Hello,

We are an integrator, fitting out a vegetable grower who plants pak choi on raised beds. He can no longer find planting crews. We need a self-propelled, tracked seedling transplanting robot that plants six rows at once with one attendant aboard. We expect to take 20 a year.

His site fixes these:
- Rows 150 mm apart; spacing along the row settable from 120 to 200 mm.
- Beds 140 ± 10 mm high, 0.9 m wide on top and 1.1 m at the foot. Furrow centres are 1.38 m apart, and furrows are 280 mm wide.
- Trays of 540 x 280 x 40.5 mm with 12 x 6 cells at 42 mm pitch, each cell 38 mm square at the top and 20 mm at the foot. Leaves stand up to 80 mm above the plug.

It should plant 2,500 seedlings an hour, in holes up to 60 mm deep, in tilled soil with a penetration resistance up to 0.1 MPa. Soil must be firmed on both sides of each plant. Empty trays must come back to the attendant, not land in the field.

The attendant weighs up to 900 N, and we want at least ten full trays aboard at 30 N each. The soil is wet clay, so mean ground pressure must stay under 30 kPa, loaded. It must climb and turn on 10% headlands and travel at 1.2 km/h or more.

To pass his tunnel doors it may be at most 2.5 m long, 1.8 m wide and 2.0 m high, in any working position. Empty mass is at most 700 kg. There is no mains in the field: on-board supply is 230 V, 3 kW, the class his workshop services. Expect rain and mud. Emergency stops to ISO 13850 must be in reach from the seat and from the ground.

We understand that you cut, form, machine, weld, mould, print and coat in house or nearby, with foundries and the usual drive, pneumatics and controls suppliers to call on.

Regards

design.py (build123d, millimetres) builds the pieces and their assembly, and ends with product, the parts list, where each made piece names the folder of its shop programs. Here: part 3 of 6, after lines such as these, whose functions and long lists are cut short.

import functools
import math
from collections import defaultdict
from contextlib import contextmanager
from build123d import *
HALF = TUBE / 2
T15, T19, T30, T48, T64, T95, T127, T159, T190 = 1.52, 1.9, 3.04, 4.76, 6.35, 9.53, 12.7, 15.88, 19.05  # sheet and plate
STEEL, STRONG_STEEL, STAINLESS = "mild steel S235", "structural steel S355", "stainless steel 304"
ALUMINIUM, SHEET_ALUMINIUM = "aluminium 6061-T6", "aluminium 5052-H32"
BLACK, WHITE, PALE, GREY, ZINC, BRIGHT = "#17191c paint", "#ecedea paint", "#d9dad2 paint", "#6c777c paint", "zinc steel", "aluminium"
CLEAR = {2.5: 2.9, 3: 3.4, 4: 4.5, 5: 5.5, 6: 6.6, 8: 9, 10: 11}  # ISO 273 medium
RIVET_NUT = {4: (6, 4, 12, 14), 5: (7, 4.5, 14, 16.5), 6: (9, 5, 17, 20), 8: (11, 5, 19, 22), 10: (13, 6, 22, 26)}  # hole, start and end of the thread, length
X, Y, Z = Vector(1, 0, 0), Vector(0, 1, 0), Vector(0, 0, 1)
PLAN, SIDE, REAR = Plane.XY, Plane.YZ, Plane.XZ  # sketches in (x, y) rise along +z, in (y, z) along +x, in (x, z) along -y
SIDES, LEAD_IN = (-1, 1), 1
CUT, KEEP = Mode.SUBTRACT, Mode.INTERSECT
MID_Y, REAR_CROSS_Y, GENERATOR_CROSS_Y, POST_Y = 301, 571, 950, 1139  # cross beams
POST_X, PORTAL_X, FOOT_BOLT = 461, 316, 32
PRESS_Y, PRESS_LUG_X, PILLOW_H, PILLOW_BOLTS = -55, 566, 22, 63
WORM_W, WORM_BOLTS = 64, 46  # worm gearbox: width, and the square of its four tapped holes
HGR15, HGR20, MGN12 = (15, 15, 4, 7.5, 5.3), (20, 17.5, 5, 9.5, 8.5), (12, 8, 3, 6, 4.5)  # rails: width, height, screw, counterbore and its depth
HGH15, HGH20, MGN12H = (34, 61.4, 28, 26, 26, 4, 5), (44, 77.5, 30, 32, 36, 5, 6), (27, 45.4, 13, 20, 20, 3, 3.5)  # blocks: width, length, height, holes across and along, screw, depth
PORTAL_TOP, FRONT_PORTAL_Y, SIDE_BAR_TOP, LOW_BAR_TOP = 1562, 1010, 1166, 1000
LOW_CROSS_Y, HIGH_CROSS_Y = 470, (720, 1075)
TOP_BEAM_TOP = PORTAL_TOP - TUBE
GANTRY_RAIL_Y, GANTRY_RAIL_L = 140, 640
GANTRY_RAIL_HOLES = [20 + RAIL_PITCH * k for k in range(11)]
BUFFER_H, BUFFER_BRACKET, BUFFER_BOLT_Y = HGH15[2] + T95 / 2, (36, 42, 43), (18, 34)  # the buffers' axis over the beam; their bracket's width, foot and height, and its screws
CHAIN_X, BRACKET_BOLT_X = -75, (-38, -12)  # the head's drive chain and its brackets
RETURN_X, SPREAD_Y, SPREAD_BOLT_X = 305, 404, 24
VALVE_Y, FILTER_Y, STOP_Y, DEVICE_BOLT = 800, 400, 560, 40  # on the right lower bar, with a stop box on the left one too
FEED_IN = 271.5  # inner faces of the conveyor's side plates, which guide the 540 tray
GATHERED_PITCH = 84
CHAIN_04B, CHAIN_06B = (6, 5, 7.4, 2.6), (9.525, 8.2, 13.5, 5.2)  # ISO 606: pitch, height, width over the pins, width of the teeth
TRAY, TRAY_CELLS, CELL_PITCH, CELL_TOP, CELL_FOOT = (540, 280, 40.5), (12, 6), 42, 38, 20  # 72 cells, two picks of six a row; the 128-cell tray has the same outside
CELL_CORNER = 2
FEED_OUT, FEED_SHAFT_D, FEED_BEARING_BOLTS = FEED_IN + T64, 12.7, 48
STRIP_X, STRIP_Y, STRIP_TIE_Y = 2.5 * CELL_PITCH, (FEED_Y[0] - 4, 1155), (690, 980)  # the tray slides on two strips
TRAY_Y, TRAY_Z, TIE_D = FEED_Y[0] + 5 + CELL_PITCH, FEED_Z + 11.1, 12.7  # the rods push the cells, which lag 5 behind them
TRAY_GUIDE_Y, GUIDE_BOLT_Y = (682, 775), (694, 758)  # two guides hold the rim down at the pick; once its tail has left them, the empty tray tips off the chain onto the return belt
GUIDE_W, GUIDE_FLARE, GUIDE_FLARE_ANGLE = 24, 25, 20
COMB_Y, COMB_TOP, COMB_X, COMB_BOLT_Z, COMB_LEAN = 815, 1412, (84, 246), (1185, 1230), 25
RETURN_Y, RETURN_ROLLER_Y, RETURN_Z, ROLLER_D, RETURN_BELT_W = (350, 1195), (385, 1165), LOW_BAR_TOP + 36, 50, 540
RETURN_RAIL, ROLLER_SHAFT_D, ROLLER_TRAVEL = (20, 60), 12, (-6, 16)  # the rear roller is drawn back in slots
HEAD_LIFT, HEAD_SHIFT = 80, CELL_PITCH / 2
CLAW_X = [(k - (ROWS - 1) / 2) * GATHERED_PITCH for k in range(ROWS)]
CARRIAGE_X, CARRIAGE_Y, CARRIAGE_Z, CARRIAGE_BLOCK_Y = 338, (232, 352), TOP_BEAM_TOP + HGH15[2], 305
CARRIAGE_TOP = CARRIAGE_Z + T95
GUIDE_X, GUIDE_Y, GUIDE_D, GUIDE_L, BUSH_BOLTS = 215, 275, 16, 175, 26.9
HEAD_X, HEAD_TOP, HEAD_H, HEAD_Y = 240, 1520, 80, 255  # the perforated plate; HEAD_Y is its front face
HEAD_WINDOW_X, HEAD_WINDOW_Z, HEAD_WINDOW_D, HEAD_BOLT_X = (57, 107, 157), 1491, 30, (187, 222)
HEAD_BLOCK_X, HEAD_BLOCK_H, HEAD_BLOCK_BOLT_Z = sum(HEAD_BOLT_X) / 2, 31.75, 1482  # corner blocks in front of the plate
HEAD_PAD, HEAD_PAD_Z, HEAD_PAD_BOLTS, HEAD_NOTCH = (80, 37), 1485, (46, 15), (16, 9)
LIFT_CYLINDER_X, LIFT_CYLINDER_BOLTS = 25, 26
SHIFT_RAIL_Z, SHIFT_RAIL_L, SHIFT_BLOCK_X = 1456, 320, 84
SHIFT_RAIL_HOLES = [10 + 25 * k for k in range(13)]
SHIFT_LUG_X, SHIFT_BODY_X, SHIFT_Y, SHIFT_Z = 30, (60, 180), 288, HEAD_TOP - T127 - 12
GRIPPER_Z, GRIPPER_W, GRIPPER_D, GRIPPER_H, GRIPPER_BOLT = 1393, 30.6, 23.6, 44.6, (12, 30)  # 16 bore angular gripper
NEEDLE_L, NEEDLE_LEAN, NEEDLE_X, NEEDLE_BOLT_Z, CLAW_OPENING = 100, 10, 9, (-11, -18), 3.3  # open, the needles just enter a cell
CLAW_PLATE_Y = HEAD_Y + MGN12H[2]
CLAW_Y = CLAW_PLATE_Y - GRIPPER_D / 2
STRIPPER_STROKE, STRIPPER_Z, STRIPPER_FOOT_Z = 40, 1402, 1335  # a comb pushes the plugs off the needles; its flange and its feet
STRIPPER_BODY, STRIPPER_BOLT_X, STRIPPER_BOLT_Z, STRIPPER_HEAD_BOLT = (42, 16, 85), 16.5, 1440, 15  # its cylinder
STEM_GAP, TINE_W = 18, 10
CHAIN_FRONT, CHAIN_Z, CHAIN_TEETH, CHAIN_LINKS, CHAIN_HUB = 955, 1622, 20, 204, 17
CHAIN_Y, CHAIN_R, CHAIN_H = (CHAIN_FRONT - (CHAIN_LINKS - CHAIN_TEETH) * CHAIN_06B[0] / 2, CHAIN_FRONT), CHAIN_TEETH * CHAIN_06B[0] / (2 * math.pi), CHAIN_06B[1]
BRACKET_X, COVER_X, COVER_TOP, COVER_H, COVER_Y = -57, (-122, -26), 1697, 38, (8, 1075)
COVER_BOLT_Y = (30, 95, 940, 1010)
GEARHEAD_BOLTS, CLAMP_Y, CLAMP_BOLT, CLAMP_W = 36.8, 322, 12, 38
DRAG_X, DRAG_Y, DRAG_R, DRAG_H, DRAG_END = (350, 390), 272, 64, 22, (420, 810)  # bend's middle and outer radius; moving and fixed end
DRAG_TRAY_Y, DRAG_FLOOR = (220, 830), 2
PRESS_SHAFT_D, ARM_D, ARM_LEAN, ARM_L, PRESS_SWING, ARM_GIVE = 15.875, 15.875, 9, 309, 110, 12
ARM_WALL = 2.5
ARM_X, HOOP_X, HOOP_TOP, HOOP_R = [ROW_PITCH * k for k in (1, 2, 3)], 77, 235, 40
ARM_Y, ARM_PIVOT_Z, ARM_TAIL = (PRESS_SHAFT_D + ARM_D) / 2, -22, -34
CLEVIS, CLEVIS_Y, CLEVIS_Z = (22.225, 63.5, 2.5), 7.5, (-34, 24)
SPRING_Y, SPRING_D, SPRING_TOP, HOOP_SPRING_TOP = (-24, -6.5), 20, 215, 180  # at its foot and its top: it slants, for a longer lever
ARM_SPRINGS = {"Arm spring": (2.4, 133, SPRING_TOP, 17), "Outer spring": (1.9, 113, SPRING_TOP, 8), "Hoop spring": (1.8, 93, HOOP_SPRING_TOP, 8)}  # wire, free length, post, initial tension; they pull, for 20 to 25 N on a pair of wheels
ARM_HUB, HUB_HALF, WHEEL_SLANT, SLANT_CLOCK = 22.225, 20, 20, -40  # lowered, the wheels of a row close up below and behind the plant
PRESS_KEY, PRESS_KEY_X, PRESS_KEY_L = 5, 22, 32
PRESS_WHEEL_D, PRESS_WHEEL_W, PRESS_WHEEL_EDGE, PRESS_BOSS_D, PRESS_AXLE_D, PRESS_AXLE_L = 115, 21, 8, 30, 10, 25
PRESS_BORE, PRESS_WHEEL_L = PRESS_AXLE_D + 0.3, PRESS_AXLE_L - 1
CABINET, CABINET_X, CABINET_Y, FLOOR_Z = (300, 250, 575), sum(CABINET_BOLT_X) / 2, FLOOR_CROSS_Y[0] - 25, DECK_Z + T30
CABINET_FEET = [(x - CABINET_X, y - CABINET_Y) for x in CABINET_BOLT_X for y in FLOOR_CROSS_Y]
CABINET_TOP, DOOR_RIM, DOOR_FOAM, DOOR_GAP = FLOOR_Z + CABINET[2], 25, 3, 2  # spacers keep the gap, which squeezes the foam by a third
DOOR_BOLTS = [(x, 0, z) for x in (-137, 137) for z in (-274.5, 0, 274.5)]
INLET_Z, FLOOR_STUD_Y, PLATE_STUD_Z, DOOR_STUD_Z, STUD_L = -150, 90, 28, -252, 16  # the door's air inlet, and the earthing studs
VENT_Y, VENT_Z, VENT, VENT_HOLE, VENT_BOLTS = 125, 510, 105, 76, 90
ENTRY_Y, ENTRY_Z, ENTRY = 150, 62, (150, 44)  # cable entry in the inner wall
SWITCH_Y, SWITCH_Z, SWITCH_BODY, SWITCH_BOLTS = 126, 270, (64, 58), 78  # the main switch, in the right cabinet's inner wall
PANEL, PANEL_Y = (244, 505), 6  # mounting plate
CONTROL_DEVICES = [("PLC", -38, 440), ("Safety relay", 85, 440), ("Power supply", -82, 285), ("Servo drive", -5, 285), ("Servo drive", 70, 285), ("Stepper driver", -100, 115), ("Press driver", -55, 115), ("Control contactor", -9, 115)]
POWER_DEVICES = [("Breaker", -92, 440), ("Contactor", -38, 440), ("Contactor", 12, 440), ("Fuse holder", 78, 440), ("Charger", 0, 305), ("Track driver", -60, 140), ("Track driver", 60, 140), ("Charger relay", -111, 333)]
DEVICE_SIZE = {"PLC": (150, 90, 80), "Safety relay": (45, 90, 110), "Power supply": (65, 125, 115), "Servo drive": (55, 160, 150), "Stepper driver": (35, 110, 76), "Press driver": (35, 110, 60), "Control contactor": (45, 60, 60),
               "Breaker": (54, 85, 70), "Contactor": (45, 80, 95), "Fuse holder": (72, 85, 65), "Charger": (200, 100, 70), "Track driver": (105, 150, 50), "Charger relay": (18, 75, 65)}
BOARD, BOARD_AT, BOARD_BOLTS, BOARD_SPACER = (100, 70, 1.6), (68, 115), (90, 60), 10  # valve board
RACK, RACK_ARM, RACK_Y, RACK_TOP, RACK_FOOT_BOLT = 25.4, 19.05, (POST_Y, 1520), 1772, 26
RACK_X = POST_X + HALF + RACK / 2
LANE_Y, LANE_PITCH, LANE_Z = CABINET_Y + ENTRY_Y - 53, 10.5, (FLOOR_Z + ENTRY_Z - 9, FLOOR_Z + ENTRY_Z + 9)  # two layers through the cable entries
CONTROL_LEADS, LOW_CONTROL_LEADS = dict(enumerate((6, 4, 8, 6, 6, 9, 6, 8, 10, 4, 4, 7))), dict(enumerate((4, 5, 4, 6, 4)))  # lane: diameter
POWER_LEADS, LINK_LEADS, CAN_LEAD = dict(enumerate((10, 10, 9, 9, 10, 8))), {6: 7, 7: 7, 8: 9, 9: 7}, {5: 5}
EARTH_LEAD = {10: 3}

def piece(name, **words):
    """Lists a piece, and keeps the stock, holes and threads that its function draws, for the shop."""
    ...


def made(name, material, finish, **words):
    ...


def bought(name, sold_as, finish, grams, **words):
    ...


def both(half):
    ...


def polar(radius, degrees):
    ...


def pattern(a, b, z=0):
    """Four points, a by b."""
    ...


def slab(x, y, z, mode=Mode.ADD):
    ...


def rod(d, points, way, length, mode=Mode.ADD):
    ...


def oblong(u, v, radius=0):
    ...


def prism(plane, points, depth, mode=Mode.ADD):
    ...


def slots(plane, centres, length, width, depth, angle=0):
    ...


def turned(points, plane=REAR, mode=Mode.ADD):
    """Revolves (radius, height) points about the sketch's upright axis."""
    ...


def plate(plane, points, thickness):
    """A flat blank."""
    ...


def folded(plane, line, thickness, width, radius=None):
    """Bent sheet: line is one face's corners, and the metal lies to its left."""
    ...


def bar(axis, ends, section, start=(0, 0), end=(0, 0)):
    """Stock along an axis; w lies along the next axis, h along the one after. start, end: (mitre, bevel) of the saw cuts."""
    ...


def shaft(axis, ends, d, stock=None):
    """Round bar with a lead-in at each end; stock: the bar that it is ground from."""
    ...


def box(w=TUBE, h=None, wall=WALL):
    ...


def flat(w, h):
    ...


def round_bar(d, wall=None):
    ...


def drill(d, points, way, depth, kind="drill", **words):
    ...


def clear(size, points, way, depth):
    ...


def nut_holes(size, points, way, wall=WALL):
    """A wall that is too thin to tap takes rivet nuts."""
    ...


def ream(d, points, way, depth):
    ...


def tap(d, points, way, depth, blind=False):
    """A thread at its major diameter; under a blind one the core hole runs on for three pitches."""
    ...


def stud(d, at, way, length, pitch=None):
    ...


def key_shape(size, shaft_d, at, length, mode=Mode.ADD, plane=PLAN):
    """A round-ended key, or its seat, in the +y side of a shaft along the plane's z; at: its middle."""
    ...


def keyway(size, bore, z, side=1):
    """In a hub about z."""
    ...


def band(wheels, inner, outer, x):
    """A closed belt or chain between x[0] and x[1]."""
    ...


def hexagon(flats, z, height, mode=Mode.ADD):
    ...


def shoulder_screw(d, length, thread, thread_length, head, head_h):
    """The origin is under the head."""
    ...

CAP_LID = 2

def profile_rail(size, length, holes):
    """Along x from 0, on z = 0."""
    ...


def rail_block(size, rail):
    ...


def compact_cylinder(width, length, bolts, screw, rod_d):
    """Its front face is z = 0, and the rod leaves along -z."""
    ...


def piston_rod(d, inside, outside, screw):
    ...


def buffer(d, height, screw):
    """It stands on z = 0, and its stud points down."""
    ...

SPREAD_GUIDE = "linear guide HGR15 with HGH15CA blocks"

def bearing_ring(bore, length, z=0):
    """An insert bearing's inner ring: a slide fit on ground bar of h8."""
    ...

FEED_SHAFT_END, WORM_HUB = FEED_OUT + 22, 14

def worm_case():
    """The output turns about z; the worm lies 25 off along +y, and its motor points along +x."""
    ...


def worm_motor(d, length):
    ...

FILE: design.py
def worm_output(bore, ends, key=0):
    w = WORM_W / 2
    low, high = -w - WORM_HUB * (-1 in ends), w + WORM_HUB * (1 in ends) + T64 * (len(ends) > 1)
    with BuildPart() as p:
        turned([(bore / 2, low + 0.5), (bore / 2 + 0.5, low), (15, low), (15, high), (bore / 2 + 0.5, high), (bore / 2, high - 0.5)])
        if key:
            keyway(key, bore, (low, high), -1)
        tap(6, [(0, 15, e * (w + WORM_HUB - 5 + T64 * (e > 0 and len(ends) > 1))) for e in ends], -Y, 12)
    return p.part


FEED_DRIVE = "closed-loop stepper motor 48 V 1.2 N m with 10:1 worm gear and hollow shaft"


@bought("Feed gearbox", FEED_DRIVE, BRIGHT, 1100)
def make_feed_gearbox():
    return worm_case()


@bought("Feed motor", FEED_DRIVE, "#222427 paint", 950)
def make_feed_motor():
    return worm_motor(57, 85)


@bought("Feed gearbox output", FEED_DRIVE, "steel", 340)
def make_feed_gearbox_output():
    return worm_output(FEED_SHAFT_D + 0.03, (1,))


@made("Tie bar", STAINLESS, "stainless steel")
def make_tie_bar():
    with BuildPart() as p:
        bar("X", both(FEED_IN), round_bar(TIE_D))
        for s in SIDES:
            tap(6, [(s * FEED_IN, 0, 0)], X * -s, 12, blind=True)
    return p.part


@made("Tray strip", STAINLESS, "stainless steel")
def make_tray_strip():
    with BuildPart() as p:
        plate(PLAN, oblong(both(15), (0, STRIP_Y[1] - STRIP_Y[0]), 8), T30)
    return p.part


@made("Tray guide", STAINLESS, "stainless steel")
def make_tray_guide():  # flared where the tray comes in; two rows of holes make it fit either side
    (out, up), run = polar(GUIDE_FLARE, GUIDE_FLARE_ANGLE), TRAY_GUIDE_Y[1] - TRAY_GUIDE_Y[0]
    with BuildPart() as p:
        folded(SIDE.offset(-GUIDE_W / 2), [(0, 0), (run, 0), (run + out, up)], T19, GUIDE_W)
        clear(3, [(x, y - TRAY_GUIDE_Y[0], 0) for x in both(GUIDE_W / 2 - 5) for y in GUIDE_BOLT_Y], Z, T19)
    return p.part


COMB_POST = (19.05, 25.4)
COMB_POST_X = FEED_OUT + COMB_POST[0] / 2


@made("Comb post", ALUMINIUM, BRIGHT)
def make_comb_post():
    with BuildPart() as p:
        bar("Z", (0, COMB_TOP - SIDE_BAR_TOP), flat(*COMB_POST))
        clear(6, [(-COMB_POST[0] / 2, 0, z - SIDE_BAR_TOP) for z in COMB_BOLT_Z], X, COMB_POST[0])
        tap(6, [(0, 0, COMB_TOP - SIDE_BAR_TOP)], -Z, 14, blind=True)
    return p.part


@made("Comb bar", ALUMINIUM, BRIGHT)
def make_comb_bar():
    with BuildPart() as p:
        bar("X", both(COMB_POST_X + COMB_POST[0] / 2), flat(COMB_POST[1], T127))
        clear(6, [(x, 0, T127 / 2) for x in both(COMB_POST_X)], -Z, T127)
        clear(5, [(s * x, 0, T127 / 2) for s in SIDES for x in COMB_X], -Z, T127)
    return p.part


@bought("Comb knob", "star knob 32 with M6 x 25 stud", "black plastic", 18)
def make_comb_knob():
    with BuildPart() as p:
        turned([(0, 0), (7, 0), (7, 11), (16, 13), (16, 20, 2), (0, 20)])
        rod(9, [(*polar(17.5, 60 * k), 0) for k in range(6)], Z, 20, CUT)
        stud(6, (0, 0, 0), -Z, 25)
    return p.part


COMB_WIRE, COMB_WAY = (4, 140), Vector(0, *polar(1, -90 - COMB_LEAN))


@made("Comb block", ALUMINIUM, BRIGHT)
def make_comb_block():
    with BuildPart() as p:
        bar("Z", (-19, 0), flat(25.4, 25.4))
        tap(5, [(0, 0, 0)], -Z, 19)
        ream(COMB_WIRE[0] + 0.1, [Vector(8, 3, -10) - COMB_WAY * 14], COMB_WAY, 28)
    return p.part


@made("Comb wire", STAINLESS, "stainless steel")
def make_comb_wire():
    with BuildPart() as p:
        bar("Z", (0, COMB_WIRE[1]), round_bar(COMB_WIRE[0]))
    return p.part


@bought("Tray sensor", "photoelectric sensor 24 V PNP in a guard", "#e6e8e6 plastic", 160)
def make_tray_sensor():
    with BuildPart() as p:
        prism(SIDE, oblong(both(70), (-14, 12), 3), 26)
        slab((0, 4), both(DEVICE_BOLT + 10), (-30, -13))
        clear(4, [(0, y, -22) for y in both(DEVICE_BOLT)], X, 4)
    return p.part


CELLS = [((i - (TRAY_CELLS[0] - 1) / 2) * CELL_PITCH, (j - (TRAY_CELLS[1] - 1) / 2) * CELL_PITCH, 0) for i in range(TRAY_CELLS[0]) for j in range(TRAY_CELLS[1])]


def cell(foot, top, z, corner=0):
    """A tapering square; corner: how far its corners are cut at the top."""
    def section(size, height):
        cut = size / 2 - corner * size / top
        quarter = [Vector(size / 2, cut, height), Vector(cut, size / 2, height)][:2 if corner else 1]
        return Wire.make_polygon([point.rotate(Axis.Z, 90 * k) for k in range(4) for point in quarter])

    return Solid.make_loft([section(foot, z), section(top, TRAY[2])], True)


@bought("Tray", "plug tray 540 x 280 x 40.5, 72 cells", "#1b1c20 plastic", 260, material="PS", prop=True)
def make_tray():
    with BuildPart() as p:
        prism(PLAN.offset(TRAY[2] - 1.2), oblong(both(TRAY[0] / 2), both(TRAY[1] / 2), 10), 1.2)
        with Locations(*CELLS):
            add(cell(CELL_FOOT + 2, CELL_TOP + 2, 0))
            add(cell(CELL_FOOT, CELL_TOP, 1, CELL_CORNER), mode=CUT)
    return p.part


# ======== Tray return
ROLLER_SLOT = (ROLLER_TRAVEL[1] - ROLLER_TRAVEL[0] + ROLLER_SHAFT_D + 0.3, ROLLER_SHAFT_D + 0.3)
ROLLER_SLOT_AT = (RETURN_ROLLER_Y[0] + sum(ROLLER_TRAVEL) / 2 - RETURN_Y[0], RETURN_Z - LOW_BAR_TOP - RETURN_RAIL[1] / 2)


@made("Return rail", "aluminium 6063-T6", BRIGHT)
def make_return_rail():
    (w, h), grooves = RETURN_RAIL, (-20, 20)
    flank = [corner for z in grooves for corner in ((z - 3, w / 2), (z - 3, w / 2 - 4), (z + 3, w / 2 - 4), (z + 3, w / 2))]
    section = [(-h / 2, w / 2), *flank, (h / 2, w / 2)]
    with BuildPart() as p:
        bar("Y", (0, RETURN_Y[1] - RETURN_Y[0]), {"type": "polygon", "outline": [(u, -v) for u, v in section] + section[::-1]})
        slots(SIDE.offset(-w / 2), [ROLLER_SLOT_AT], *ROLLER_SLOT, w)
        clear(6, [(0, 0, ROLLER_SLOT_AT[1])], Y, ROLLER_SLOT_AT[0])
        clear(6, [(-w / 2, RETURN_ROLLER_Y[1] - RETURN_Y[0], ROLLER_SLOT_AT[1])], X, w)
        tap(6, [(0, y - RETURN_Y[0], -h / 2) for y in (LOW_CROSS_Y, POST_Y)], Z, 14, blind=True)
    return p.part


ROLLER_HALF = RETURN_X - RETURN_RAIL[0] / 2
DRUM, ROLLER = "drum motor 24 V 35 W, 50 x 570, 0.3 m/s", "crowned take-up roller 50 x 570 with ball bearings, its shaft cross-tapped M6"


def roller_shell(crown):
    r, half = ROLLER_D / 2, ROLLER_HALF - 10
    side = [(r - crown, -half), (r, -half / 2), (r, half / 2), (r - crown, half)] if crown else [(r, -half), (r, half)]
    with BuildPart() as p:
        turned([(ROLLER_SHAFT_D / 2 + 0.05, -half), *side, (ROLLER_SHAFT_D / 2 + 0.05, half)], Plane((0, 0, 0), Y, -Z))
    return p.part


@bought("Return drum shaft", DRUM, "steel", 510)
def make_return_drum_shaft():
    with BuildPart() as p:
        rod(ROLLER_SHAFT_D, (-ROLLER_HALF, 0, 0), X, 2 * ROLLER_HALF)
        for s in SIDES:
            tap(6, [(s * ROLLER_HALF, 0, 0)], X * -s, 15)
    return p.part


@bought("Return drum", DRUM, ZINC, 2100)
def make_return_drum():
    return roller_shell(0)


@bought("Return roller shaft", ROLLER, "steel", 550)
def make_return_roller_shaft():
    with BuildPart() as p:
        shaft("X", both(RETURN_X + RETURN_RAIL[0] / 2), ROLLER_SHAFT_D)
        tap(6, [(x, -ROLLER_SHAFT_D / 2, 0) for x in both(RETURN_X)], Y, ROLLER_SHAFT_D)
    return p.part


@bought("Return roller", ROLLER, ZINC, 1050)
def make_return_roller():
    return roller_shell(0.5)


@bought("Return belt", "endless one-ply conveyor belt 540 x 1720 x 2 of 3 N/mm at 1%, which is stretched 0.2% on its rollers", "#3b4238 rubber", 2170, material="rubber NBR")
def make_return_belt():
    with BuildPart() as p:
        band([(y - RETURN_ROLLER_Y[0], 0, ROLLER_D / 2) for y in RETURN_ROLLER_Y], 0, 2, both(RETURN_BELT_W / 2))
    return p.part


# ======== Gantry
@bought("Gantry rail", SPREAD_GUIDE, "steel", 930)
def make_gantry_rail():
    return profile_rail(HGR15, GANTRY_RAIL_L, GANTRY_RAIL_HOLES)


@made("Buffer bracket", STEEL, BLACK)
def make_buffer_bracket():
    width, foot, height = BUFFER_BRACKET
    with BuildPart() as p:
        folded(SIDE.offset(-width / 2), [(-foot, 0), (0, 0), (0, height)], T48, width)
        clear(4, [(0, -y, T48) for y in BUFFER_BOLT_Y], -Z, T48)
        tap(6, [(0, 0, BUFFER_H)], -Y, T48)
    return p.part


@bought("Gantry buffer", "rubber buffer 20 x 15 with an M6 x 10 stud", "black rubber", 11)
def make_gantry_buffer():
    return buffer(20, 15, 6)


CARRIAGE_BLOCK_BOLTS = [(x + dx, CARRIAGE_BLOCK_Y + dy) for x in both(PORTAL_X) for dx, dy, _ in pattern(*HGH15[3:5])]
CLAMP_BOLTS = [(CHAIN_X + dx, CLAMP_Y) for dx in both(CLAMP_BOLT)]
DRAG_BOLTS = [(265, 320), (265, 340)]

@made("Carriage", ALUMINIUM, BRIGHT)
def make_carriage():
    def on(points):
        return [(x, y - GUIDE_Y, 0) for x, y in points]

    with BuildPart() as p:
        plate(PLAN, oblong(both(CARRIAGE_X), [y - GUIDE_Y for y in CARRIAGE_Y], 8), T95)
        rod(GUIDE_D + 4, [(x, 0, 0) for x in (-GUIDE_X, LIFT_CYLINDER_X, GUIDE_X)], Z, T95, CUT)
        slots(PLAN, [(120, 45)], 70, 26, T95)  # air lines
        drill(CLEAR[4], on(CARRIAGE_BLOCK_BOLTS), Z, T95)
        drill(CLEAR[5], [(LIFT_CYLINDER_X + x, y, 0) for x, y, _ in pattern(LIFT_CYLINDER_BOLTS, LIFT_CYLINDER_BOLTS)], Z, T95)
        tap(4, [(x + dx, y, 0) for x in both(GUIDE_X) for dx, y, _ in pattern(BUSH_BOLTS, BUSH_BOLTS)] + on(CLAMP_BOLTS), Z, T95)
        tap(5, on(DRAG_BOLTS), Z, T95)
    return p.part


@bought("Guide bush", "flanged linear ball bushing LMK16UU", "steel", 110)
def make_guide_bush():
    with BuildPart() as p:
        prism(PLAN, oblong(both(18.5), both(18.5), 4), 6)
        rod(28, (0, 0, 0), Z, 37)
        rod(GUIDE_D + 0.04, (0, 0, 0), Z, 37, CUT)
        clear(4, pattern(BUSH_BOLTS, BUSH_BOLTS), Z, 6)
    return p.part


@bought("Guide rod", f"hardened and ground linear shaft {GUIDE_D} h6 x {GUIDE_L}, one end tapped M8", "chrome", 265)
def make_guide_rod():
    with BuildPart() as p:
        turned([(0, 0), (GUIDE_D / 2, 0), (GUIDE_D / 2, GUIDE_L - 1), (GUIDE_D / 2 - 1, GUIDE_L), (0, GUIDE_L)])
        tap(8, [(0, 0, 0)], Z, 20)
    return p.part


HEAD_CYLINDER = "compact air cylinder 25 bore x 80 stroke with cushion rings for 0.3 J, flow controls, reed switches and a rod lock, which a spring shuts when the air fails, 400 N"
ROD_LOCK_H = 50


@bought("Head cylinder", HEAD_CYLINDER, BRIGHT, 590)
def make_head_cylinder():
    with BuildPart() as p:
        add(compact_cylinder(40, 119 + ROD_LOCK_H, LIFT_CYLINDER_BOLTS, 5, 10))
        rod(30, (0, 15, ROD_LOCK_H / 2 + 3), Y, 20)  # the lock's spring cap
    return p.part


@bought("Head cylinder rod", HEAD_CYLINDER, "chrome", 130)
def make_head_cylinder_rod():
    return piston_rod(10, 113 + ROD_LOCK_H, CARRIAGE_TOP - HEAD_TOP, 6)


SHIFT_BOLT_X = (SHIFT_BODY_X[0] + 95, SHIFT_BODY_X[1] - 8)


@made("Head bar", ALUMINIUM, BRIGHT)
def make_head_bar():
    rear = HEAD_Y - GUIDE_Y
    with BuildPart() as p:
        plate(PLAN, oblong(both(HEAD_X), (rear, 26)), T127)
        drill(CLEAR[8], [(x, 0, 0) for x in both(GUIDE_X)], Z, T127)
        drill(CLEAR[6], [(LIFT_CYLINDER_X, 0, 0)], Z, T127)
        drill(CLEAR[4], [(x, SHIFT_Y - GUIDE_Y, 0) for x in SHIFT_BOLT_X], Z, T127)
        drill(CLEAR[4], [(x, rear + T127 / 2, 0) for x in both(HEAD_BLOCK_X)], Z, T127)
        tap(5, [(s * x, rear, T127 / 2) for s in SIDES for x in HEAD_BOLT_X], Y, 12, blind=True)
    return p.part


HEAD_PAD_HOLES = [(x, 0, z) for x, z, _ in pattern(*HEAD_PAD_BOLTS)]


@made("Head plate", ALUMINIUM, "#d8dad8 paint")
def make_head_plate():
    with BuildPart() as p:
        plate(REAR, oblong(both(HEAD_X), (-HEAD_H, 0), 5), T64)
        rod(HEAD_WINDOW_D, [(s * x, 0, HEAD_WINDOW_Z - HEAD_TOP) for s in SIDES for x in HEAD_WINDOW_X], -Y, T64, CUT)
        rod(24, (0, 0, HEAD_PAD_Z - HEAD_TOP), -Y, T64, CUT)  # to grease the guide
        for x in CLAW_X:
            prism(REAR, oblong([x + dx for dx in both(HEAD_NOTCH[0] / 2)], (-HEAD_H - 9, HEAD_NOTCH[1] - HEAD_H), 4), T64, CUT)
        drill(CLEAR[5], [(s * x, 0, z) for s in SIDES for x in HEAD_BOLT_X for z in (-T127 / 2, HEAD_BLOCK_BOLT_Z - HEAD_TOP)], -Y, T64)
        tap(3, [(x - SHIFT_RAIL_L / 2, 0, SHIFT_RAIL_Z - HEAD_TOP) for x in SHIFT_RAIL_HOLES], -Y, T64)
        tap(4, [(x, y, z + HEAD_PAD_Z - HEAD_TOP) for x, y, z in HEAD_PAD_HOLES], -Y, T64)
    return p.part


@made("Head pad", ALUMINIUM, "#d8dad8 paint")
def make_head_pad():
    with BuildPart() as p:
        plate(REAR, oblong(both(HEAD_PAD[0] / 2), both(HEAD_PAD[1] / 2), 3), T48)
        drill(CLEAR[4], HEAD_PAD_HOLES, -Y, T48)
    return p.part


@made("Head block", ALUMINIUM, BRIGHT)
def make_head_block():
    bolt_z = HEAD_BLOCK_BOLT_Z - (HEAD_TOP - T127 - HEAD_BLOCK_H / 2)
    with BuildPart() as p:
        bar("X", both(26), flat(T127, HEAD_BLOCK_H))
        tap(5, [(x - HEAD_BLOCK_X, -T127 / 2, bolt_z) for x in HEAD_BOLT_X], Y, T127)
        tap(4, [(0, 0, HEAD_BLOCK_H / 2)], -Z, 10, blind=True)
    return p.part


SHIFT_GUIDE = "miniature linear guide MGN12 x 320 with MGN12H blocks"
SHIFT_BLOCK_BOLTS = [(x + dx, SHIFT_RAIL_Z + dz) for x in both(SHIFT_BLOCK_X) for dx, dz, _ in pattern(*MGN12H[3:5])]
GRIPPER_BOLTS = [(x + dx, GRIPPER_Z + GRIPPER_BOLT[1]) for x in CLAW_X for dx in both(GRIPPER_BOLT[0])]
SHIFT_LUG_BOLT_Z = (1449, 1463)


@bought("Shift rail", SHIFT_GUIDE, "steel", 205)
def make_shift_rail():
    return profile_rail(MGN12, SHIFT_RAIL_L, SHIFT_RAIL_HOLES)


@bought("Shift block", SHIFT_GUIDE, "steel", 54)
def make_shift_block():
    return rail_block(MGN12H, MGN12)


@made("Claw plate", ALUMINIUM, BRIGHT)
def make_claw_plate():
    with BuildPart() as p:
        plate(REAR.offset(-T48), oblong(both(CLAW_X[-1] + 20), (16, 81), 4), T48)
        clear(3, [(x, 0, z - GRIPPER_Z) for x, z in SHIFT_BLOCK_BOLTS], Y, T48)
        clear(4, [(x, 0, z - GRIPPER_Z) for x, z in GRIPPER_BOLTS + [(SHIFT_LUG_X, z) for z in SHIFT_LUG_BOLT_Z]], Y, T48)
        tap(3, [(x, 0, STRIPPER_BOLT_Z - GRIPPER_Z) for x in both(STRIPPER_BOLT_X)], Y, T48)
    return p.part


STRIPPER_CYLINDER = f"twin-rod air cylinder 10 bore x {STRIPPER_STROKE} stroke with flow controls"
STRIPPER_Y = CLAW_PLATE_Y + T48 + STRIPPER_BODY[1] / 2


@bought("Stripper cylinder", STRIPPER_CYLINDER, BRIGHT, 120)
def make_stripper_cylinder():
    w, depth, length = STRIPPER_BODY
    with BuildPart() as p:
        prism(PLAN.offset(10), oblong(both(w / 2), both(depth / 2), 1), length)
        rod(6.1, [(x, 0, 10) for x in both(9)], Z, length - 6, CUT)
        clear(3, [(x, -depth / 2, STRIPPER_BOLT_Z - STRIPPER_Z) for x in both(STRIPPER_BOLT_X)], Y, depth)
    return p.part


@bought("Stripper rods", STRIPPER_CYLINDER, "chrome", 55)
def make_stripper_rods():
    w, depth, length = STRIPPER_BODY
    with BuildPart() as p:
        slab(both(w / 2), both(depth / 2 - 0.5), (0, 10))
        rod(6, [(x, 0, 0) for x in both(9)], Z, length + 4)
        tap(3, [(x, 0, 0) for x in both(STRIPPER_HEAD_BOLT)], Z, 8)
    return p.part


@made("Stripper", STAINLESS, "stainless steel")
def make_stripper():
    """A tine each side of every stem; its foot reaches round the needle and bears on the plug."""
    half, web, foot, toe = CLAW_X[-1] + STEM_GAP / 2 + TINE_W, CLAW_PLATE_Y + 1.5 - STRIPPER_Y, STRIPPER_FOOT_Z - STRIPPER_Z, CLAW_Y - 11 - STRIPPER_Y
    gaps = [(x, STEM_GAP) for x in CLAW_X] + [(x + GATHERED_PITCH / 2, GATHERED_PITCH - STEM_GAP - 2 * TINE_W) for x in CLAW_X[:-1]]
    with BuildPart() as p:
        folded(SIDE.offset(-half), [(10, 0), (web, 0), (web, foot + T15), (toe, foot + T15)], T15, 2 * half)
        for x, width in gaps:
            prism(REAR.offset(-web - 2 * T15), oblong((x - width / 2, x + width / 2), (foot - 5, -20), 3), web + 2 * T15 - toe, CUT)
        for x in CLAW_X:
            prism(PLAN.offset(foot), oblong((x - 15, x + 15), [CLAW_Y - STRIPPER_Y + y for y in both(4.8)], 1), T15, CUT)
        clear(3, [(x, 0, 0) for x in both(STRIPPER_HEAD_BOLT)], -Z, T15)
    return p.part


@made("Shift lug", ALUMINIUM, BRIGHT)
def make_shift_lug():
    rod_y = SHIFT_Y - CLAW_PLATE_Y - T48
    with BuildPart() as p:
        plate(SIDE.offset(-T95 / 2), [(0, -54), (rod_y + 6, -54, 3), (rod_y + 6, 5.5, 3), (8, 5.5, 3), (0, -18)], T95)
        drill(CLEAR[3], [(-T95 / 2, rod_y, 0)], X, T95)
        tap(4, [(0, 0, z - SHIFT_Z) for z in SHIFT_LUG_BOLT_Z], Y, 9, blind=True)
    return p.part


SHIFT_CYLINDER = "three-position air cylinder 16 bore, 21 + 21 stroke, with reed switches"


@bought("Shift cylinder", SHIFT_CYLINDER, BRIGHT, 170)
def make_shift_cylinder():
    with BuildPart() as p:
        prism(SIDE.offset(SHIFT_BODY_X[0]), oblong(both(12), both(12), 2), SHIFT_BODY_X[1] - SHIFT_BODY_X[0])
        rod(8.1, (SHIFT_BODY_X[0], 0, 0), X, 60 + HEAD_SHIFT, CUT)
        tap(4, [(x, 0, 12) for x in SHIFT_BOLT_X], -Z, 9)
    return p.part


@bought("Shift cylinder rod", SHIFT_CYLINDER, "chrome", 36)
def make_shift_cylinder_rod():
    with BuildPart() as p:
        rod(8, (SHIFT_LUG_X + T95 / 2, 0, 0), X, SHIFT_BODY_X[0] + 60 - SHIFT_LUG_X - T95 / 2)
        tap(3, [(SHIFT_LUG_X + T95 / 2, 0, 0)], X, 9)
    return p.part


GRIPPER = "angular air gripper with a 16 bore cylinder, 0.31 N m at 0.4 MPa, with a stop screw for the opening"
JAW_PIVOT = (10, 5)


@bought("Claw body", GRIPPER, BRIGHT, 73)
def make_claw_body():
    with BuildPart() as p:
        slab(both(GRIPPER_W / 2), both(GRIPPER_D / 2), (0, GRIPPER_H))
        slab(both(GRIPPER_W / 2), both(4.1), (0, 10), CUT)
        rod(3.05, [(x, -GRIPPER_D / 2, JAW_PIVOT[1]) for x in both(JAW_PIVOT[0])], Y, GRIPPER_D, CUT)
        tap(4, [(x, GRIPPER_D / 2, GRIPPER_BOLT[1]) for x in both(GRIPPER_BOLT[0])], -Y, 10)
    return p.part


@bought("Claw jaw", GRIPPER, "steel", 9)
def make_claw_jaw():
    """The origin is its pivot."""
    with BuildPart() as p:
        prism(REAR.offset(-4), [(-3, 3, 2), (3, 3, 2), (NEEDLE_X, -7), (NEEDLE_X, -22), (3, -22), (-3, -4)], 8)
        rod(3, (0, -GRIPPER_D / 2, 0), Y, GRIPPER_D)
        tap(2.5, [(NEEDLE_X, 0, z) for z in NEEDLE_BOLT_Z], -X, 11)
    return p.part


@made("Needle", STAINLESS, "stainless steel")
def make_needle():
    with BuildPart() as p:
        plate(SIDE, [(-4, -7), (4, -7), (4, 14 - NEEDLE_L), (1, -NEEDLE_L), (-1, -NEEDLE_L), (-4, 14 - NEEDLE_L)], T19)
        clear(2.5, [(0, 0, z) for z in NEEDLE_BOLT_Z], X, T19)
    return p.part


def gantry_bracket(y, foot_y):
    """A Z of sheet: the foot is screwed to a portal, the web carries a sprocket, and the top the cover."""
    top = COVER_TOP - T15 - T48 - PORTAL_TOP
    folded(REAR.offset(-y[1]), [(-48, top), (0, top), (0, 0), (58, 0)], T48, y[1] - y[0])
    clear(6, [(x - BRACKET_X, foot_y, 0) for x in BRACKET_BOLT_X], Z, T48)


@made("Idler bracket", STEEL, "#c8cbca paint")
def make_idler_bracket():
    with BuildPart() as p:
        gantry_bracket((COVER_Y[0] + 5 - CHAIN_Y[0], 28), HALF + 5 - CHAIN_Y[0])
        slots(SIDE, [(0, CHAIN_Z - PORTAL_TOP)], 24, CLEAR[8], T48)
        tap(4, [(CHAIN_X - 12 - BRACKET_X, y - CHAIN_Y[0], COVER_TOP - T15 - PORTAL_TOP) for y in COVER_BOLT_Y[:2]], -Z, T48)
    return p.part


@made("Motor bracket", STEEL, "#c8cbca paint")
def make_motor_bracket():
    with BuildPart() as p:
        gantry_bracket((-36, FRONT_PORTAL_Y + HALF - CHAIN_Y[1]), FRONT_PORTAL_Y - CHAIN_Y[1])
        rod(40.3, (0, 0, CHAIN_Z - PORTAL_TOP), X, T48, CUT)
        clear(5, [(0, y, CHAIN_Z - PORTAL_TOP + z) for y, z, _ in pattern(GEARHEAD_BOLTS, GEARHEAD_BOLTS)], X, T48)
        tap(4, [(CHAIN_X - 12 - BRACKET_X, y - CHAIN_Y[1], COVER_TOP - T15 - PORTAL_TOP) for y in COVER_BOLT_Y[2:]], -Z, T48)
    return p.part


GANTRY_SERVO = "AC servo motor 230 V 400 W 1.27 N m 3000 rpm with brake, absolute encoder and 3:1 planetary gearhead"


@bought("Gantry motor", GANTRY_SERVO, "#26282b paint", 2750)
def make_gantry_motor():
    with BuildPart() as p:
        turned([(0, 3), (20, 3), (20, 0), (30, 0), (30, -50), (0, -50)])
        prism(PLAN.offset(-195), oblong(both(30), both(30), 9), 145)
        slab((30, 43), both(11), (-160, -135))
        rod(14.1, (0, 0, 3), -Z, 33, CUT)
        tap(5, pattern(GEARHEAD_BOLTS, GEARHEAD_BOLTS), -Z, 12)
    return p.part


@bought("Gantry motor shaft", GANTRY_SERVO, "steel", 80)
def make_gantry_motor_shaft():
    with BuildPart() as p:
        rod(14, (0, 0, -30), Z, 30 + 35)
        key_shape(5, 14, 16, 20)
    return p.part


def chain_wheel(chain, radius, bore, hub_d=0, hub_l=0, screw=5, key=0):
    _, height, _, teeth_w = chain
    with BuildPart() as p:
        rod(2 * radius - height, (0, 0, -teeth_w / 2), Z, teeth_w)
        if hub_d:
            rod(hub_d, (0, 0, 0), Z, hub_l)
            tap(screw, [(0, hub_d / 2, hub_l - 6)], -Y, hub_d / 2)
        rod(bore, (0, 0, -3), Z, hub_l + 6, CUT)
        if key:
            keyway(key, bore, (-3, hub_l), -1)
    return p.part


@bought("Gantry sprocket", f"sprocket 06B-1, {CHAIN_TEETH} teeth, bore 14, with keyway and set screw", "blackened steel", 130)
def make_gantry_sprocket():
    return chain_wheel(CHAIN_06B, CHAIN_R, 14, 30, CHAIN_HUB, key=5)


CHAIN_IDLER = f"idler sprocket 06B-1, {CHAIN_TEETH} teeth, with ball bearing, bore 8"


@bought("Gantry idler", CHAIN_IDLER, "blackened steel", 70)
def make_gantry_idler():
    return chain_wheel(CHAIN_06B, CHAIN_R, 18.1)


@bought("Gantry idler hub", CHAIN_IDLER, "steel", 30)
def make_gantry_idler_hub():
    with BuildPart() as p:
        turned(oblong((4.1, 9), (CHAIN_X - BRACKET_X, 5)))
    return p.part


def roller_chain(chain, wheels, x=0):
    _, height, width, _ = chain
    band(wheels, *both(height / 2), (x - width / 2, x + width / 2))


@bought("Gantry chain", f"roller chain 06B-1, {CHAIN_LINKS} links", "#4b4a47 paint", 790, material="steel")
def make_gantry_chain():
    with BuildPart() as p:
        roller_chain(CHAIN_06B, [(y - CHAIN_Y[0], 0, CHAIN_R) for y in CHAIN_Y])
    return p.part


CLAMP_H, CLAMP_GAP = CHAIN_Z - CHAIN_R - CHAIN_H / 2 - CARRIAGE_TOP, 0.6  # the clamp bears on the chain, clear of the block


@made("Chain block", ALUMINIUM, BRIGHT)
def make_chain_block():  # the chain's lower run is clamped in its notch
    w, notch, top = CLAMP_W / 2, CHAIN_06B[2] / 2 + 0.3, CLAMP_H + CHAIN_H - CLAMP_GAP
    with BuildPart() as p:
        plate(REAR.offset(-T190 / 2), [(-w, 0), (w, 0), (w, top), (notch, top), (notch, CLAMP_H), (-notch, CLAMP_H), (-notch, top), (-w, top)], T190)
        clear(4, [(x, 0, top) for x in both(CLAMP_BOLT)], -Z, top)
    return p.part


@made("Chain clamp", STEEL, ZINC)
def make_chain_clamp():
    with BuildPart() as p:
        plate(PLAN, oblong(both(CLAMP_W / 2), both(T190 / 2), 3), T30)
        clear(4, [(x, 0, 0) for x in both(CLAMP_BOLT)], Z, T30)
    return p.part


@made("Gantry cover", STEEL, GREY)
def make_gantry_cover():
    w = (COVER_X[1] - COVER_X[0]) / 2
    with BuildPart() as p:
        folded(REAR.offset(COVER_Y[0] + T15 - COVER_Y[1]), [(w, -COVER_H), (w, 0), (-w, 0), (-w, -COVER_H)], T15, COVER_Y[1] - COVER_Y[0] - T15)
        clear(4, [(CHAIN_X - 12 - COVER_X[0] - w, y - COVER_Y[0] - T15, 0) for y in COVER_BOLT_Y], -Z, T15)
        slots(SIDE.offset(-w), [(COVER_Y[1] - COVER_Y[0] - 18 - 22 * k, -22) for k in range(3)], 16, 6, 2 * w, 90)
    return p.part


@made("Gantry cover end", STEEL, GREY)
def make_gantry_cover_end():
    with BuildPart() as p:
        plate(REAR.offset(-T15), oblong(both((COVER_X[1] - COVER_X[0]) / 2), (PORTAL_TOP + 1 - COVER_TOP, 0), 2), T15)
    return p.part


DRAG_TOP = TOP_BEAM_TOP + DRAG_FLOOR + 0.3 + 2 * DRAG_R
DRAG_MID = sum(DRAG_X) / 2


@made("Drag chain arm", STEEL, ZINC)
def make_drag_chain_arm():
    (x, y), top = DRAG_BOLTS[0], DRAG_TOP - DRAG_H - CARRIAGE_TOP
    with BuildPart() as p:
        folded(REAR.offset(y - DRAG_END[0]), [(DRAG_X[1] - x, top), (18, top), (18, T30), (-12, T30)], T30, DRAG_END[0] - y + 10)
        prism(SIDE.offset(-12), [(-10, 0), (32, 0), (32, 10), (DRAG_END[0] - y, top - 14), (DRAG_END[0] - y, top), (-10, top)], 150, KEEP)
        clear(5, [(0, v - y, 0) for _, v in DRAG_BOLTS], Z, T30)
        nut_holes(4, [(DRAG_MID - x + dx, DRAG_END[0] - y - 10, top) for dx in both(9)], -Z, T30)
    return p.part


DRAG_CHAIN, DRAG_W = "cable drag chain 15 x 30, R 55, with end links", DRAG_X[1] - DRAG_X[0]


@bought("Drag chain", DRAG_CHAIN, "#202226 plastic", 120, material="PA6-GF30")
def make_drag_chain():
    """The bend and the upper run, which go with the carriage and slide in the lying run"""
    def run(outer, inner, width, mode):
        with BuildSketch(SIDE.offset(-width / 2), mode=Mode.PRIVATE) as sketch:
            Circle(outer)
            Circle(inner, mode=CUT)
            split(bisect_by=Plane.YZ, keep=Keep.BOTTOM)
            Polygon(*[p[:2] for p in oblong((0, top_end), (inner, outer))], align=None)
            Polygon(*[p[:2] for p in oblong((0, 95), (-outer, -inner))], align=None)
        extrude(sketch.sketch, width, dir=X, mode=mode)

    top_end, inner, width = DRAG_END[0] - DRAG_Y, DRAG_R - DRAG_H, DRAG_W - 5
    with BuildPart() as p:
        run(DRAG_R, inner, width, Mode.ADD)
        run(DRAG_R - 2, inner + 2, width - 4, CUT)
        slab(both(width / 2 - 2), (top_end - 22, top_end), (inner + 2, DRAG_R), CUT)
        clear(4, [(x, top_end - 10, inner) for x in both(9)], Z, 2)
        pins = [polar(DRAG_R - DRAG_H / 2, 90 + 30 * k) for k in range(7)] + [(y, DRAG_R - DRAG_H / 2) for y in range(28, top_end - 20, 28)]
        for s in SIDES:
            rod(8, [(s * width / 2, y, z) for y, z in pins], X * -s, 0.8, CUT)
    return p.part


@bought("Drag chain run", DRAG_CHAIN, "#202226 plastic", 85, material="PA6-GF30")
def make_drag_chain_run():
    end = DRAG_END[1] - DRAG_Y
    with BuildPart() as p:
        slab(both(DRAG_W / 2), (5, end), (0, DRAG_H + 2))
        slab(both(DRAG_W / 2 - 2.2), (5, end), (DRAG_FLOOR, DRAG_H + 2), CUT)
        clear(4, [(x, end - 10, 0) for x in both(9)], Z, DRAG_FLOOR)
        rod(8, [(DRAG_W / 2, y, DRAG_H / 2) for y in range(28, end - 20, 28)], -X, 0.8, CUT)
    return p.part


# ======== Press wheels
PRESS_DRIVE = "brushless gear motor 24 V 90 W 3000 rpm, 300:1 with a self-locking worm stage, absolute encoder and keyed hollow shaft"
ALONG_X = Plane((0, 0, 0), -Z, X)
PILLOW = "pillow block ball bearing, 5/8 inch bore, with set screw"


@bought("Press gearbox", PRESS_DRIVE, BRIGHT, 1100)
def make_press_gearbox():
    return worm_case()


@bought("Press motor", PRESS_DRIVE, "#1b1c1e paint", 1000)
def make_press_motor():
    return worm_motor(57, 105)


@bought("Press gearbox output", PRESS_DRIVE, "steel", 380)
def make_press_gearbox_output():
    return worm_output(PRESS_SHAFT_D + 0.04, SIDES, PRESS_KEY)


@bought("Pillow block", PILLOW, "#35393b paint", 110)
def make_pillow_block():
    with BuildPart() as p:
        slab(both(8), both(PILLOW_BOLTS / 2 + 9), (PILLOW_H - 6, PILLOW_H))
        slab(both(8), both(19), (0, PILLOW_H))
        rod(38, (-8, 0, 0), X, 16)
        rod(PRESS_SHAFT_D + 7.4, (-8, 0, 0), X, 16, CUT)
        clear(6, [(0, y, PILLOW_H) for y in both(PILLOW_BOLTS / 2)], -Z, 6)
    return p.part


@bought("Pillow block ring", PILLOW, "steel", 36)
def make_pillow_block_ring():
    return bearing_ring(PRESS_SHAFT_D, 23, -7)


@made("Press shaft", STEEL, ZINC)
def make_press_shaft():
    with BuildPart() as p:
        shaft("X", (2, PRESS_LUG_X + 18), PRESS_SHAFT_D)
        key_shape(PRESS_KEY, PRESS_SHAFT_D, PRESS_KEY_X, PRESS_KEY_L, CUT, ALONG_X)
    return p.part


@bought("Press key", f"parallel key DIN 6885 A {PRESS_KEY} x {PRESS_KEY} x {PRESS_KEY_L}", "steel", 6)
def make_press_key():
    with BuildPart() as p:
        key_shape(PRESS_KEY, PRESS_SHAFT_D, PRESS_KEY_X, PRESS_KEY_L, plane=ALONG_X)
    return p.part


@made("Arm clevis", STEEL, ZINC)
def make_arm_clevis():
    w, h, wall = CLEVIS
    with BuildPart() as p:
        bar("Z", CLEVIS_Z, box(w, h, wall))
        drill(16, [(-w / 2, -CLEVIS_Y, 0)], X, w)
        drill(6, [(-w / 2, ARM_Y - CLEVIS_Y, ARM_PIVOT_Z)], X, w)
        drill(4, [(0, -h / 2, CLEVIS_Z[1] - 6)], Y, wall)  # the spring's lower hook
    return p.part


def arm_holes(xs, spring_z):
    drill(6.3, [(x - ARM_D / 2, 0, ARM_PIVOT_Z) for x in xs], X, ARM_D)
    tap(6, [(x, -ARM_D / 2, spring_z) for x in xs], Y, ARM_D)


@made("Press arm", STEEL, ZINC)
def make_press_arm():
    with BuildPart() as p:
        bar("Z", (ARM_TAIL, ARM_L - ARM_HUB / 2), round_bar(ARM_D, ARM_WALL))
        arm_holes([0], SPRING_TOP)
    return p.part


@made("Press hoop", STEEL, ZINC)
def make_press_hoop():
    with BuildPart() as p:
        with BuildLine(REAR) as path:
            FilletPolyline((-HOOP_X, ARM_TAIL), (-HOOP_X, HOOP_TOP), (HOOP_X, HOOP_TOP), (HOOP_X, ARM_TAIL), radius=HOOP_R)
        with BuildSketch(PLAN.offset(ARM_TAIL)):
            with Locations((-HOOP_X, 0)):
                Circle(ARM_D / 2)
                Circle(ARM_D / 2 - ARM_WALL, mode=CUT)
        sweep(path=path.line)
        arm_holes(both(HOOP_X), HOOP_SPRING_TOP)
    return p.part


@bought("Arm pin", "coiled spring pin ISO 8750 6 x 22, 6.4 across when free", "stainless steel", 3)
def make_arm_pin():
    with BuildPart() as p:
        turned([(2.2, -11), (2.7, -11), (3.02, -10.5), (3.02, 10.5), (2.7, 11), (2.2, 11)])
    return p.part


@bought("Arm plug", "soft plug for 16 x 2.5 round tube, 0.6 over its bore", "black rubber", 1, material="TPE")
def make_arm_plug():
    bore = ARM_D / 2 - ARM_WALL
    with BuildPart() as p:
        turned([(0, CAP_LID), (ARM_D / 2 - 0.25, CAP_LID), (ARM_D / 2 - 0.25, 0), (bore + 0.3, 0), (bore + 0.3, -6), (bore - 0.5, -8), (0, -8)])
    return p.part


@made("Hoop stem", STEEL, ZINC)
def make_hoop_stem():
    with BuildPart() as p:
        bar("Z", (HOOP_TOP + ARM_D / 2, ARM_L - ARM_HUB / 2), round_bar(12.7, 2))
    return p.part


def axle_way(side):
    x, across = polar(1, WHEEL_SLANT)
    return Vector(side * x, *polar(across, SLANT_CLOCK))


@made("Arm hub", STEEL, ZINC)
def make_arm_hub():
    along, *across = axle_way(1)
    cut = [math.degrees(math.atan(v / along)) for v in across]
    with BuildPart() as p:
        bar("X", both(HUB_HALF), flat(ARM_HUB, ARM_HUB), cut, [-angle for angle in cut])
        for s in SIDES:
            tap(8, [X * s * HUB_HALF], -axle_way(s), 15.5, blind=True)
    return p.part


@made("Press wheel", "PA6", "#e0d7ae plastic")
def make_press_wheel():
    r, bore, boss, low = PRESS_WHEEL_D / 2, PRESS_BORE / 2, PRESS_BOSS_D / 2, PRESS_WHEEL_L - PRESS_WHEEL_W
    with BuildPart() as p:
        turned([(bore, 0), (boss, 0), (boss, low), (r, low, PRESS_WHEEL_EDGE), (r, PRESS_WHEEL_L, PRESS_WHEEL_EDGE), (bore, PRESS_WHEEL_L)])
    return p.part


@bought("Press axle", "ISO 7379 shoulder screw 10 x 25 M8, stainless, with locking patch", "stainless steel", 30)
def make_press_axle():
    return shoulder_screw(PRESS_AXLE_D, PRESS_AXLE_L, 8, 13, 16, 7)


@piece("Hub plug", bought="ISO4017 M8x12")
def make_hub_plug():
    with BuildPart() as p:
        hexagon(13, 0, 5.3)
        rod(8, (0, 0, 0), -Z, 12)
    return p.part


@bought("Spring post", "headed spring post, M6", "stainless steel", 13)
def make_spring_post():
    neck = ARM_Y - ARM_D / 2 - SPRING_Y[1] + SPRING_D / 2 + 0.5
    with BuildPart() as p:
        hexagon(10, 0, 4)
        rod(6, (0, 0, 0), Z, neck)
        rod(10, (0, 0, neck), Z, 2)
        stud(6, (0, 0, 0), -Z, ARM_D)
    return p.part


def spring_ends(name):
    """In the arm's frame: from the clevis to the post."""
    return Vector(0, SPRING_Y[0], CLEVIS_Z[1] + 0.7), Vector(0, SPRING_Y[1], ARM_SPRINGS[name][2] - 4.1)


def spring_length(name):
    foot, top = spring_ends(name)
    return round((top - foot).length, 1)


def coil(name):
    with BuildPart() as p:
        turned(oblong((SPRING_D / 2 - ARM_SPRINGS[name][0], SPRING_D / 2), (0, spring_length(name))))
    return p.part


@made("Arm spring", STAINLESS, "stainless steel")
def make_arm_spring():
    return coil("Arm spring")


@made("Outer spring", STAINLESS, "stainless steel")
def make_outer_spring():
    return coil("Outer spring")


@made("Hoop spring", STAINLESS, "stainless steel")
def make_hoop_spring():
    return coil("Hoop spring")


# ======== Cabinets
def cabinet_shell(side):
    """Rear wall and both sides; the vent is in the outer side."""
    w, depth, height = CABINET[0] / 2, CABINET[1], CABINET[2] - T30
    with BuildPart() as p:
        folded(PLAN, [(-w, depth), (-w, 0), (w, 0), (w, depth)], T19, height)
        prism(SIDE.offset(side * w - T19), oblong([VENT_Y + y for y in both(VENT_HOLE / 2)], [VENT_Z + z for z in both(VENT_HOLE / 2)], 4), 2 * T19, CUT)
        nut_holes(4, [(side * w, VENT_Y + y, VENT_Z + z) for y, z, _ in pattern(VENT_BOLTS, VENT_BOLTS)], X * -side, T19)
        slots(SIDE.offset(-side * w - T19), [(ENTRY_Y, ENTRY_Z)], *ENTRY, 2 * T19)
        if side > 0:
            prism(SIDE.offset(-w - T19), oblong(*[[at + v for v in both(SWITCH_BODY[0] / 2 + 1)] for at in (SWITCH_Y, SWITCH_Z)], 3), 2 * T19, CUT)
            nut_holes(4, [(-w, SWITCH_Y + y, SWITCH_Z + z) for y, z, _ in pattern(SWITCH_BOLTS, SWITCH_BOLTS)], X, T19)
    return p.part


@made("Left cabinet", STEEL, WHITE)
def make_left_cabinet():
    return cabinet_shell(-1)


@made("Right cabinet", STEEL, WHITE)
def make_right_cabinet():
    return cabinet_shell(1)


@made("Cabinet floor", STEEL, WHITE)
def make_cabinet_floor():
    w = CABINET[0] / 2 - T19
    with BuildPart() as p:
        plate(PLAN, [(-w, T19, 3), (w, T19, 3), (w, CABINET[1]), (-w, CABINET[1])], T30)
        clear(6, [(x, y, 0) for x, y in CABINET_FEET], Z, T30)
        drill(5, [(0, FLOOR_STUD_Y, 0)], Z, T30)
    return p.part


@made("Cabinet roof", STEEL, WHITE)
def make_cabinet_roof():
    w = CABINET[0] / 2
    with BuildPart() as p:
        plate(PLAN.offset(-T30 / 2), [(-w, 0, 4), (w, 0, 4), (w, CABINET[1]), (-w, CABINET[1])], T30)
        drill(RIVET_NUT[5][0], [(RACK_X - CABINET_X + x, RACK_Y[1] - CABINET_Y, T30 / 2) for x in both(RACK_FOOT_BOLT)], -Z, T30)
    return p.part


@made("Door frame", STEEL, WHITE)
def make_door_frame():
    w, h = CABINET[0] / 2, CABINET[2] / 2
    with BuildPart() as p:
        plate(REAR.offset(-T30), oblong(both(w), both(h), 2), T30)
        prism(REAR.offset(-T30), oblong(both(w - DOOR_RIM), both(h - DOOR_RIM), 3), T30, CUT)
        nut_holes(4, [Vector(at) + Y * T30 for at in DOOR_BOLTS], -Y, T30)
    return p.part


@made("Door seal", "foam", "black rubber")
def make_door_seal():
    w, h = CABINET[0] / 2 - DOOR_RIM, CABINET[2] / 2 - DOOR_RIM
    with BuildPart() as p:
        plate(REAR.offset(-DOOR_FOAM), oblong(both(w + 21), both(h + 21), 4), DOOR_FOAM)
        prism(REAR.offset(-DOOR_FOAM), oblong(both(w), both(h), 3), DOOR_FOAM, CUT)
        drill(8.5, DOOR_BOLTS, Y, DOOR_FOAM)
    return p.part


@bought("Door spacer", f"steel spacer 4.3 x 8 x {DOOR_GAP}", ZINC, 0.6)
def make_door_spacer():
    with BuildPart() as p:
        turned(oblong((2.15, 4), (0, DOOR_GAP)))
    return p.part


@made("Cabinet door", STEEL, WHITE)
def make_cabinet_door():
    with BuildPart() as p:
        plate(REAR.offset(-T19), oblong(both(CABINET[0] / 2 - 3), both(CABINET[2] / 2 - 3), 4), T19)
        prism(REAR.offset(-T19), oblong(both(VENT_HOLE / 2), (INLET_Z - VENT_HOLE / 2, INLET_Z + VENT_HOLE / 2), 4), T19, CUT)
        clear(4, DOOR_BOLTS, Y, T19)
        nut_holes(4, [(x, T19, INLET_Z + z) for x, z, _ in pattern(VENT_BOLTS, VENT_BOLTS)], -Y, T19)
        drill(5, [(0, 0, DOOR_STUD_Z)], Y, T19)
    return p.part


@piece("Earth stud", bought=f"STUD M5x{STUD_L}")
def make_earth_stud():
    with BuildPart() as p:
        turned([(0, 0), (2.5, 0), (2.5, STUD_L - 0.6), (1.9, STUD_L), (0, STUD_L)])
    return p.part


def louvre(depth):
    with BuildPart() as p:
        prism(PLAN, oblong(both(VENT / 2), both(VENT / 2), 4), 6)
        slab(both(36), both(36), (-depth, 0))
        rod(66, (0, 0, -depth), Z, depth + 3, CUT)
        slots(PLAN.offset(2), [(0, 9 * k) for k in range(-4, 5)], 78, 4.5, 4)
        clear(4, pattern(VENT_BOLTS, VENT_BOLTS), Z, 6)
    return p.part


@bought("Filter fan", "louvred filter fan 105 x 105, 24 V 3 W, IP54", "#aeb2b0 plastic", 160)
def make_filter_fan():
    return louvre(25)


@bought("Inlet filter", "louvred filter 105 x 105, IP54", "#aeb2b0 plastic", 60)
def make_inlet_filter():
    return louvre(8)


ENTRY_SEAL = "membrane cable entry for a 150 x 44 cut-out, pierced for its cables"


def entry_seal(side, layers):
    """layers: the diameters of the cables in the lower and the upper layer, by lane."""
    with BuildPart() as p:
        for z, height, grow in ((-T19 - 2, 2, 6), (-T19, T19, 0), (0, 2, 6)):
            with BuildSketch(PLAN.offset(z)):
                SlotOverall(ENTRY[0] + grow, ENTRY[1] + grow)
            extrude(amount=height)
        for z, leads in zip(LANE_Z, layers):
            for lane, d in leads.items():
                rod(d, (LANE_Y + LANE_PITCH * lane - CABINET_Y - ENTRY_Y, side * (FLOOR_Z + ENTRY_Z - z), 2), -Z, T19 + 4, CUT)
    return p.part

@bought("Left cable entry", ENTRY_SEAL, "black rubber", 40, material="rubber EPDM")
def make_left_cable_entry():
    return entry_seal(-1, (LOW_CONTROL_LEADS | CAN_LEAD | LINK_LEADS | EARTH_LEAD, CONTROL_LEADS))


@bought("Right cable entry", ENTRY_SEAL, "black rubber", 40, material="rubber EPDM")
def make_right_cable_entry():
    return entry_seal(1, (POWER_LEADS | LINK_LEADS | EARTH_LEAD, CAN_LEAD))


def device_bolts(devices):
    return [(x, z + dz) for name, x, z in devices for dz in both(DEVICE_SIZE[name][1] / 2 + 6)]


BOARD_HOLES = [(BOARD_AT[0] + x, BOARD_AT[1] + z) for x, z, _ in pattern(*BOARD_BOLTS)]


def mounting_plate(devices, board_holes):
    with BuildPart() as p:
        folded(SIDE.offset(-PANEL[0] / 2), [(0, PANEL[1]), (0, 0), (36, 0)], T48, PANEL[0])
        clear(6, [(x, y - PANEL_Y, 0) for x, y in CABINET_FEET[::2]], Z, T48)
        drill(5, [(0, 0, PLATE_STUD_Z)], Y, T48)
        tap(4, [(x, T48, z) for x, z in device_bolts(devices)], -Y, T48)
        if board_holes:
            tap(3, [(x, T48, z) for x, z in board_holes], -Y, T48)
    return p.part


@made("Control plate", STEEL, ZINC)
def make_control_plate():
    return mounting_plate(CONTROL_DEVICES, BOARD_HOLES)


@made("Power plate", STEEL, ZINC)
def make_power_plate():
    return mounting_plate(POWER_DEVICES, ())


def device(name):
    """A cased unit with two screw ears; it stands out along +y."""
    w, h, depth = DEVICE_SIZE[name]
    with BuildPart() as p:
        prism(REAR.offset(-depth), oblong(both(w / 2), both(h / 2), 2), depth)
        slab(both(10), (0, 3), both(h / 2 + 12))
        for z in both(h / 2 - 10):
            slab(both(w / 2 - 5), (depth - 6, depth), (z - 5, z + 5), CUT)  # terminal rows
        clear(4, [(0, 0, z) for z in both(h / 2 + 6)], Y, 3)
    return p.part


@bought("PLC", "PLC 24 V, 24 digital inputs, 4 analogue inputs 0 to 10 V, 16 outputs, 4 pulse axes, CAN", "#50565c plastic", 550)
def make_plc():
    return device("PLC")


@bought("Safety relay", "two-channel safety relay 24 V with four contacts", "#e2c21c plastic", 300)
def make_safety_relay():
    return device("Safety relay")


@bought("Power supply", "power supply 230 V to 24 V 15 A", BRIGHT, 1000)
def make_power_supply():
    return device("Power supply")


@bought("Servo drive", "AC servo drive 230 V, 5 A rated, 15 A peak, with brake output and safe torque off", "#33363a plastic", 1200)
def make_servo_drive():
    return device("Servo drive")


@bought("Stepper driver", "closed-loop stepper driver 48 V 6 A", "#24272a plastic", 280)
def make_stepper_driver():
    return device("Stepper driver")


@bought("Press driver", "two-channel drive controller 24 V 10 A, CAN", "#24272a plastic", 220)
def make_press_driver():
    return device("Press driver")


@bought("Breaker", "residual-current circuit breaker with overcurrent trip, 230 V 16 A 30 mA", "#e6e8e6 plastic", 300)
def make_breaker():
    return device("Breaker")


@bought("Contactor", "safety contactor, 24 V coil, 48 V 100 A and 230 V 16 A contacts", "#50565c plastic", 420)
def make_contactor():
    return device("Contactor")


@bought("Control contactor", "safety mini contactor, 24 V coil, 24 V 20 A contacts", "#50565c plastic", 210)
def make_control_contactor():
    return device("Control contactor")


@bought("Fuse holder", "four-way fuse holder 80 V DC with fuses of 40, 40, 10 and 25 A", "#e6e8e6 plastic", 260)
def make_fuse_holder():
    return device("Fuse holder")
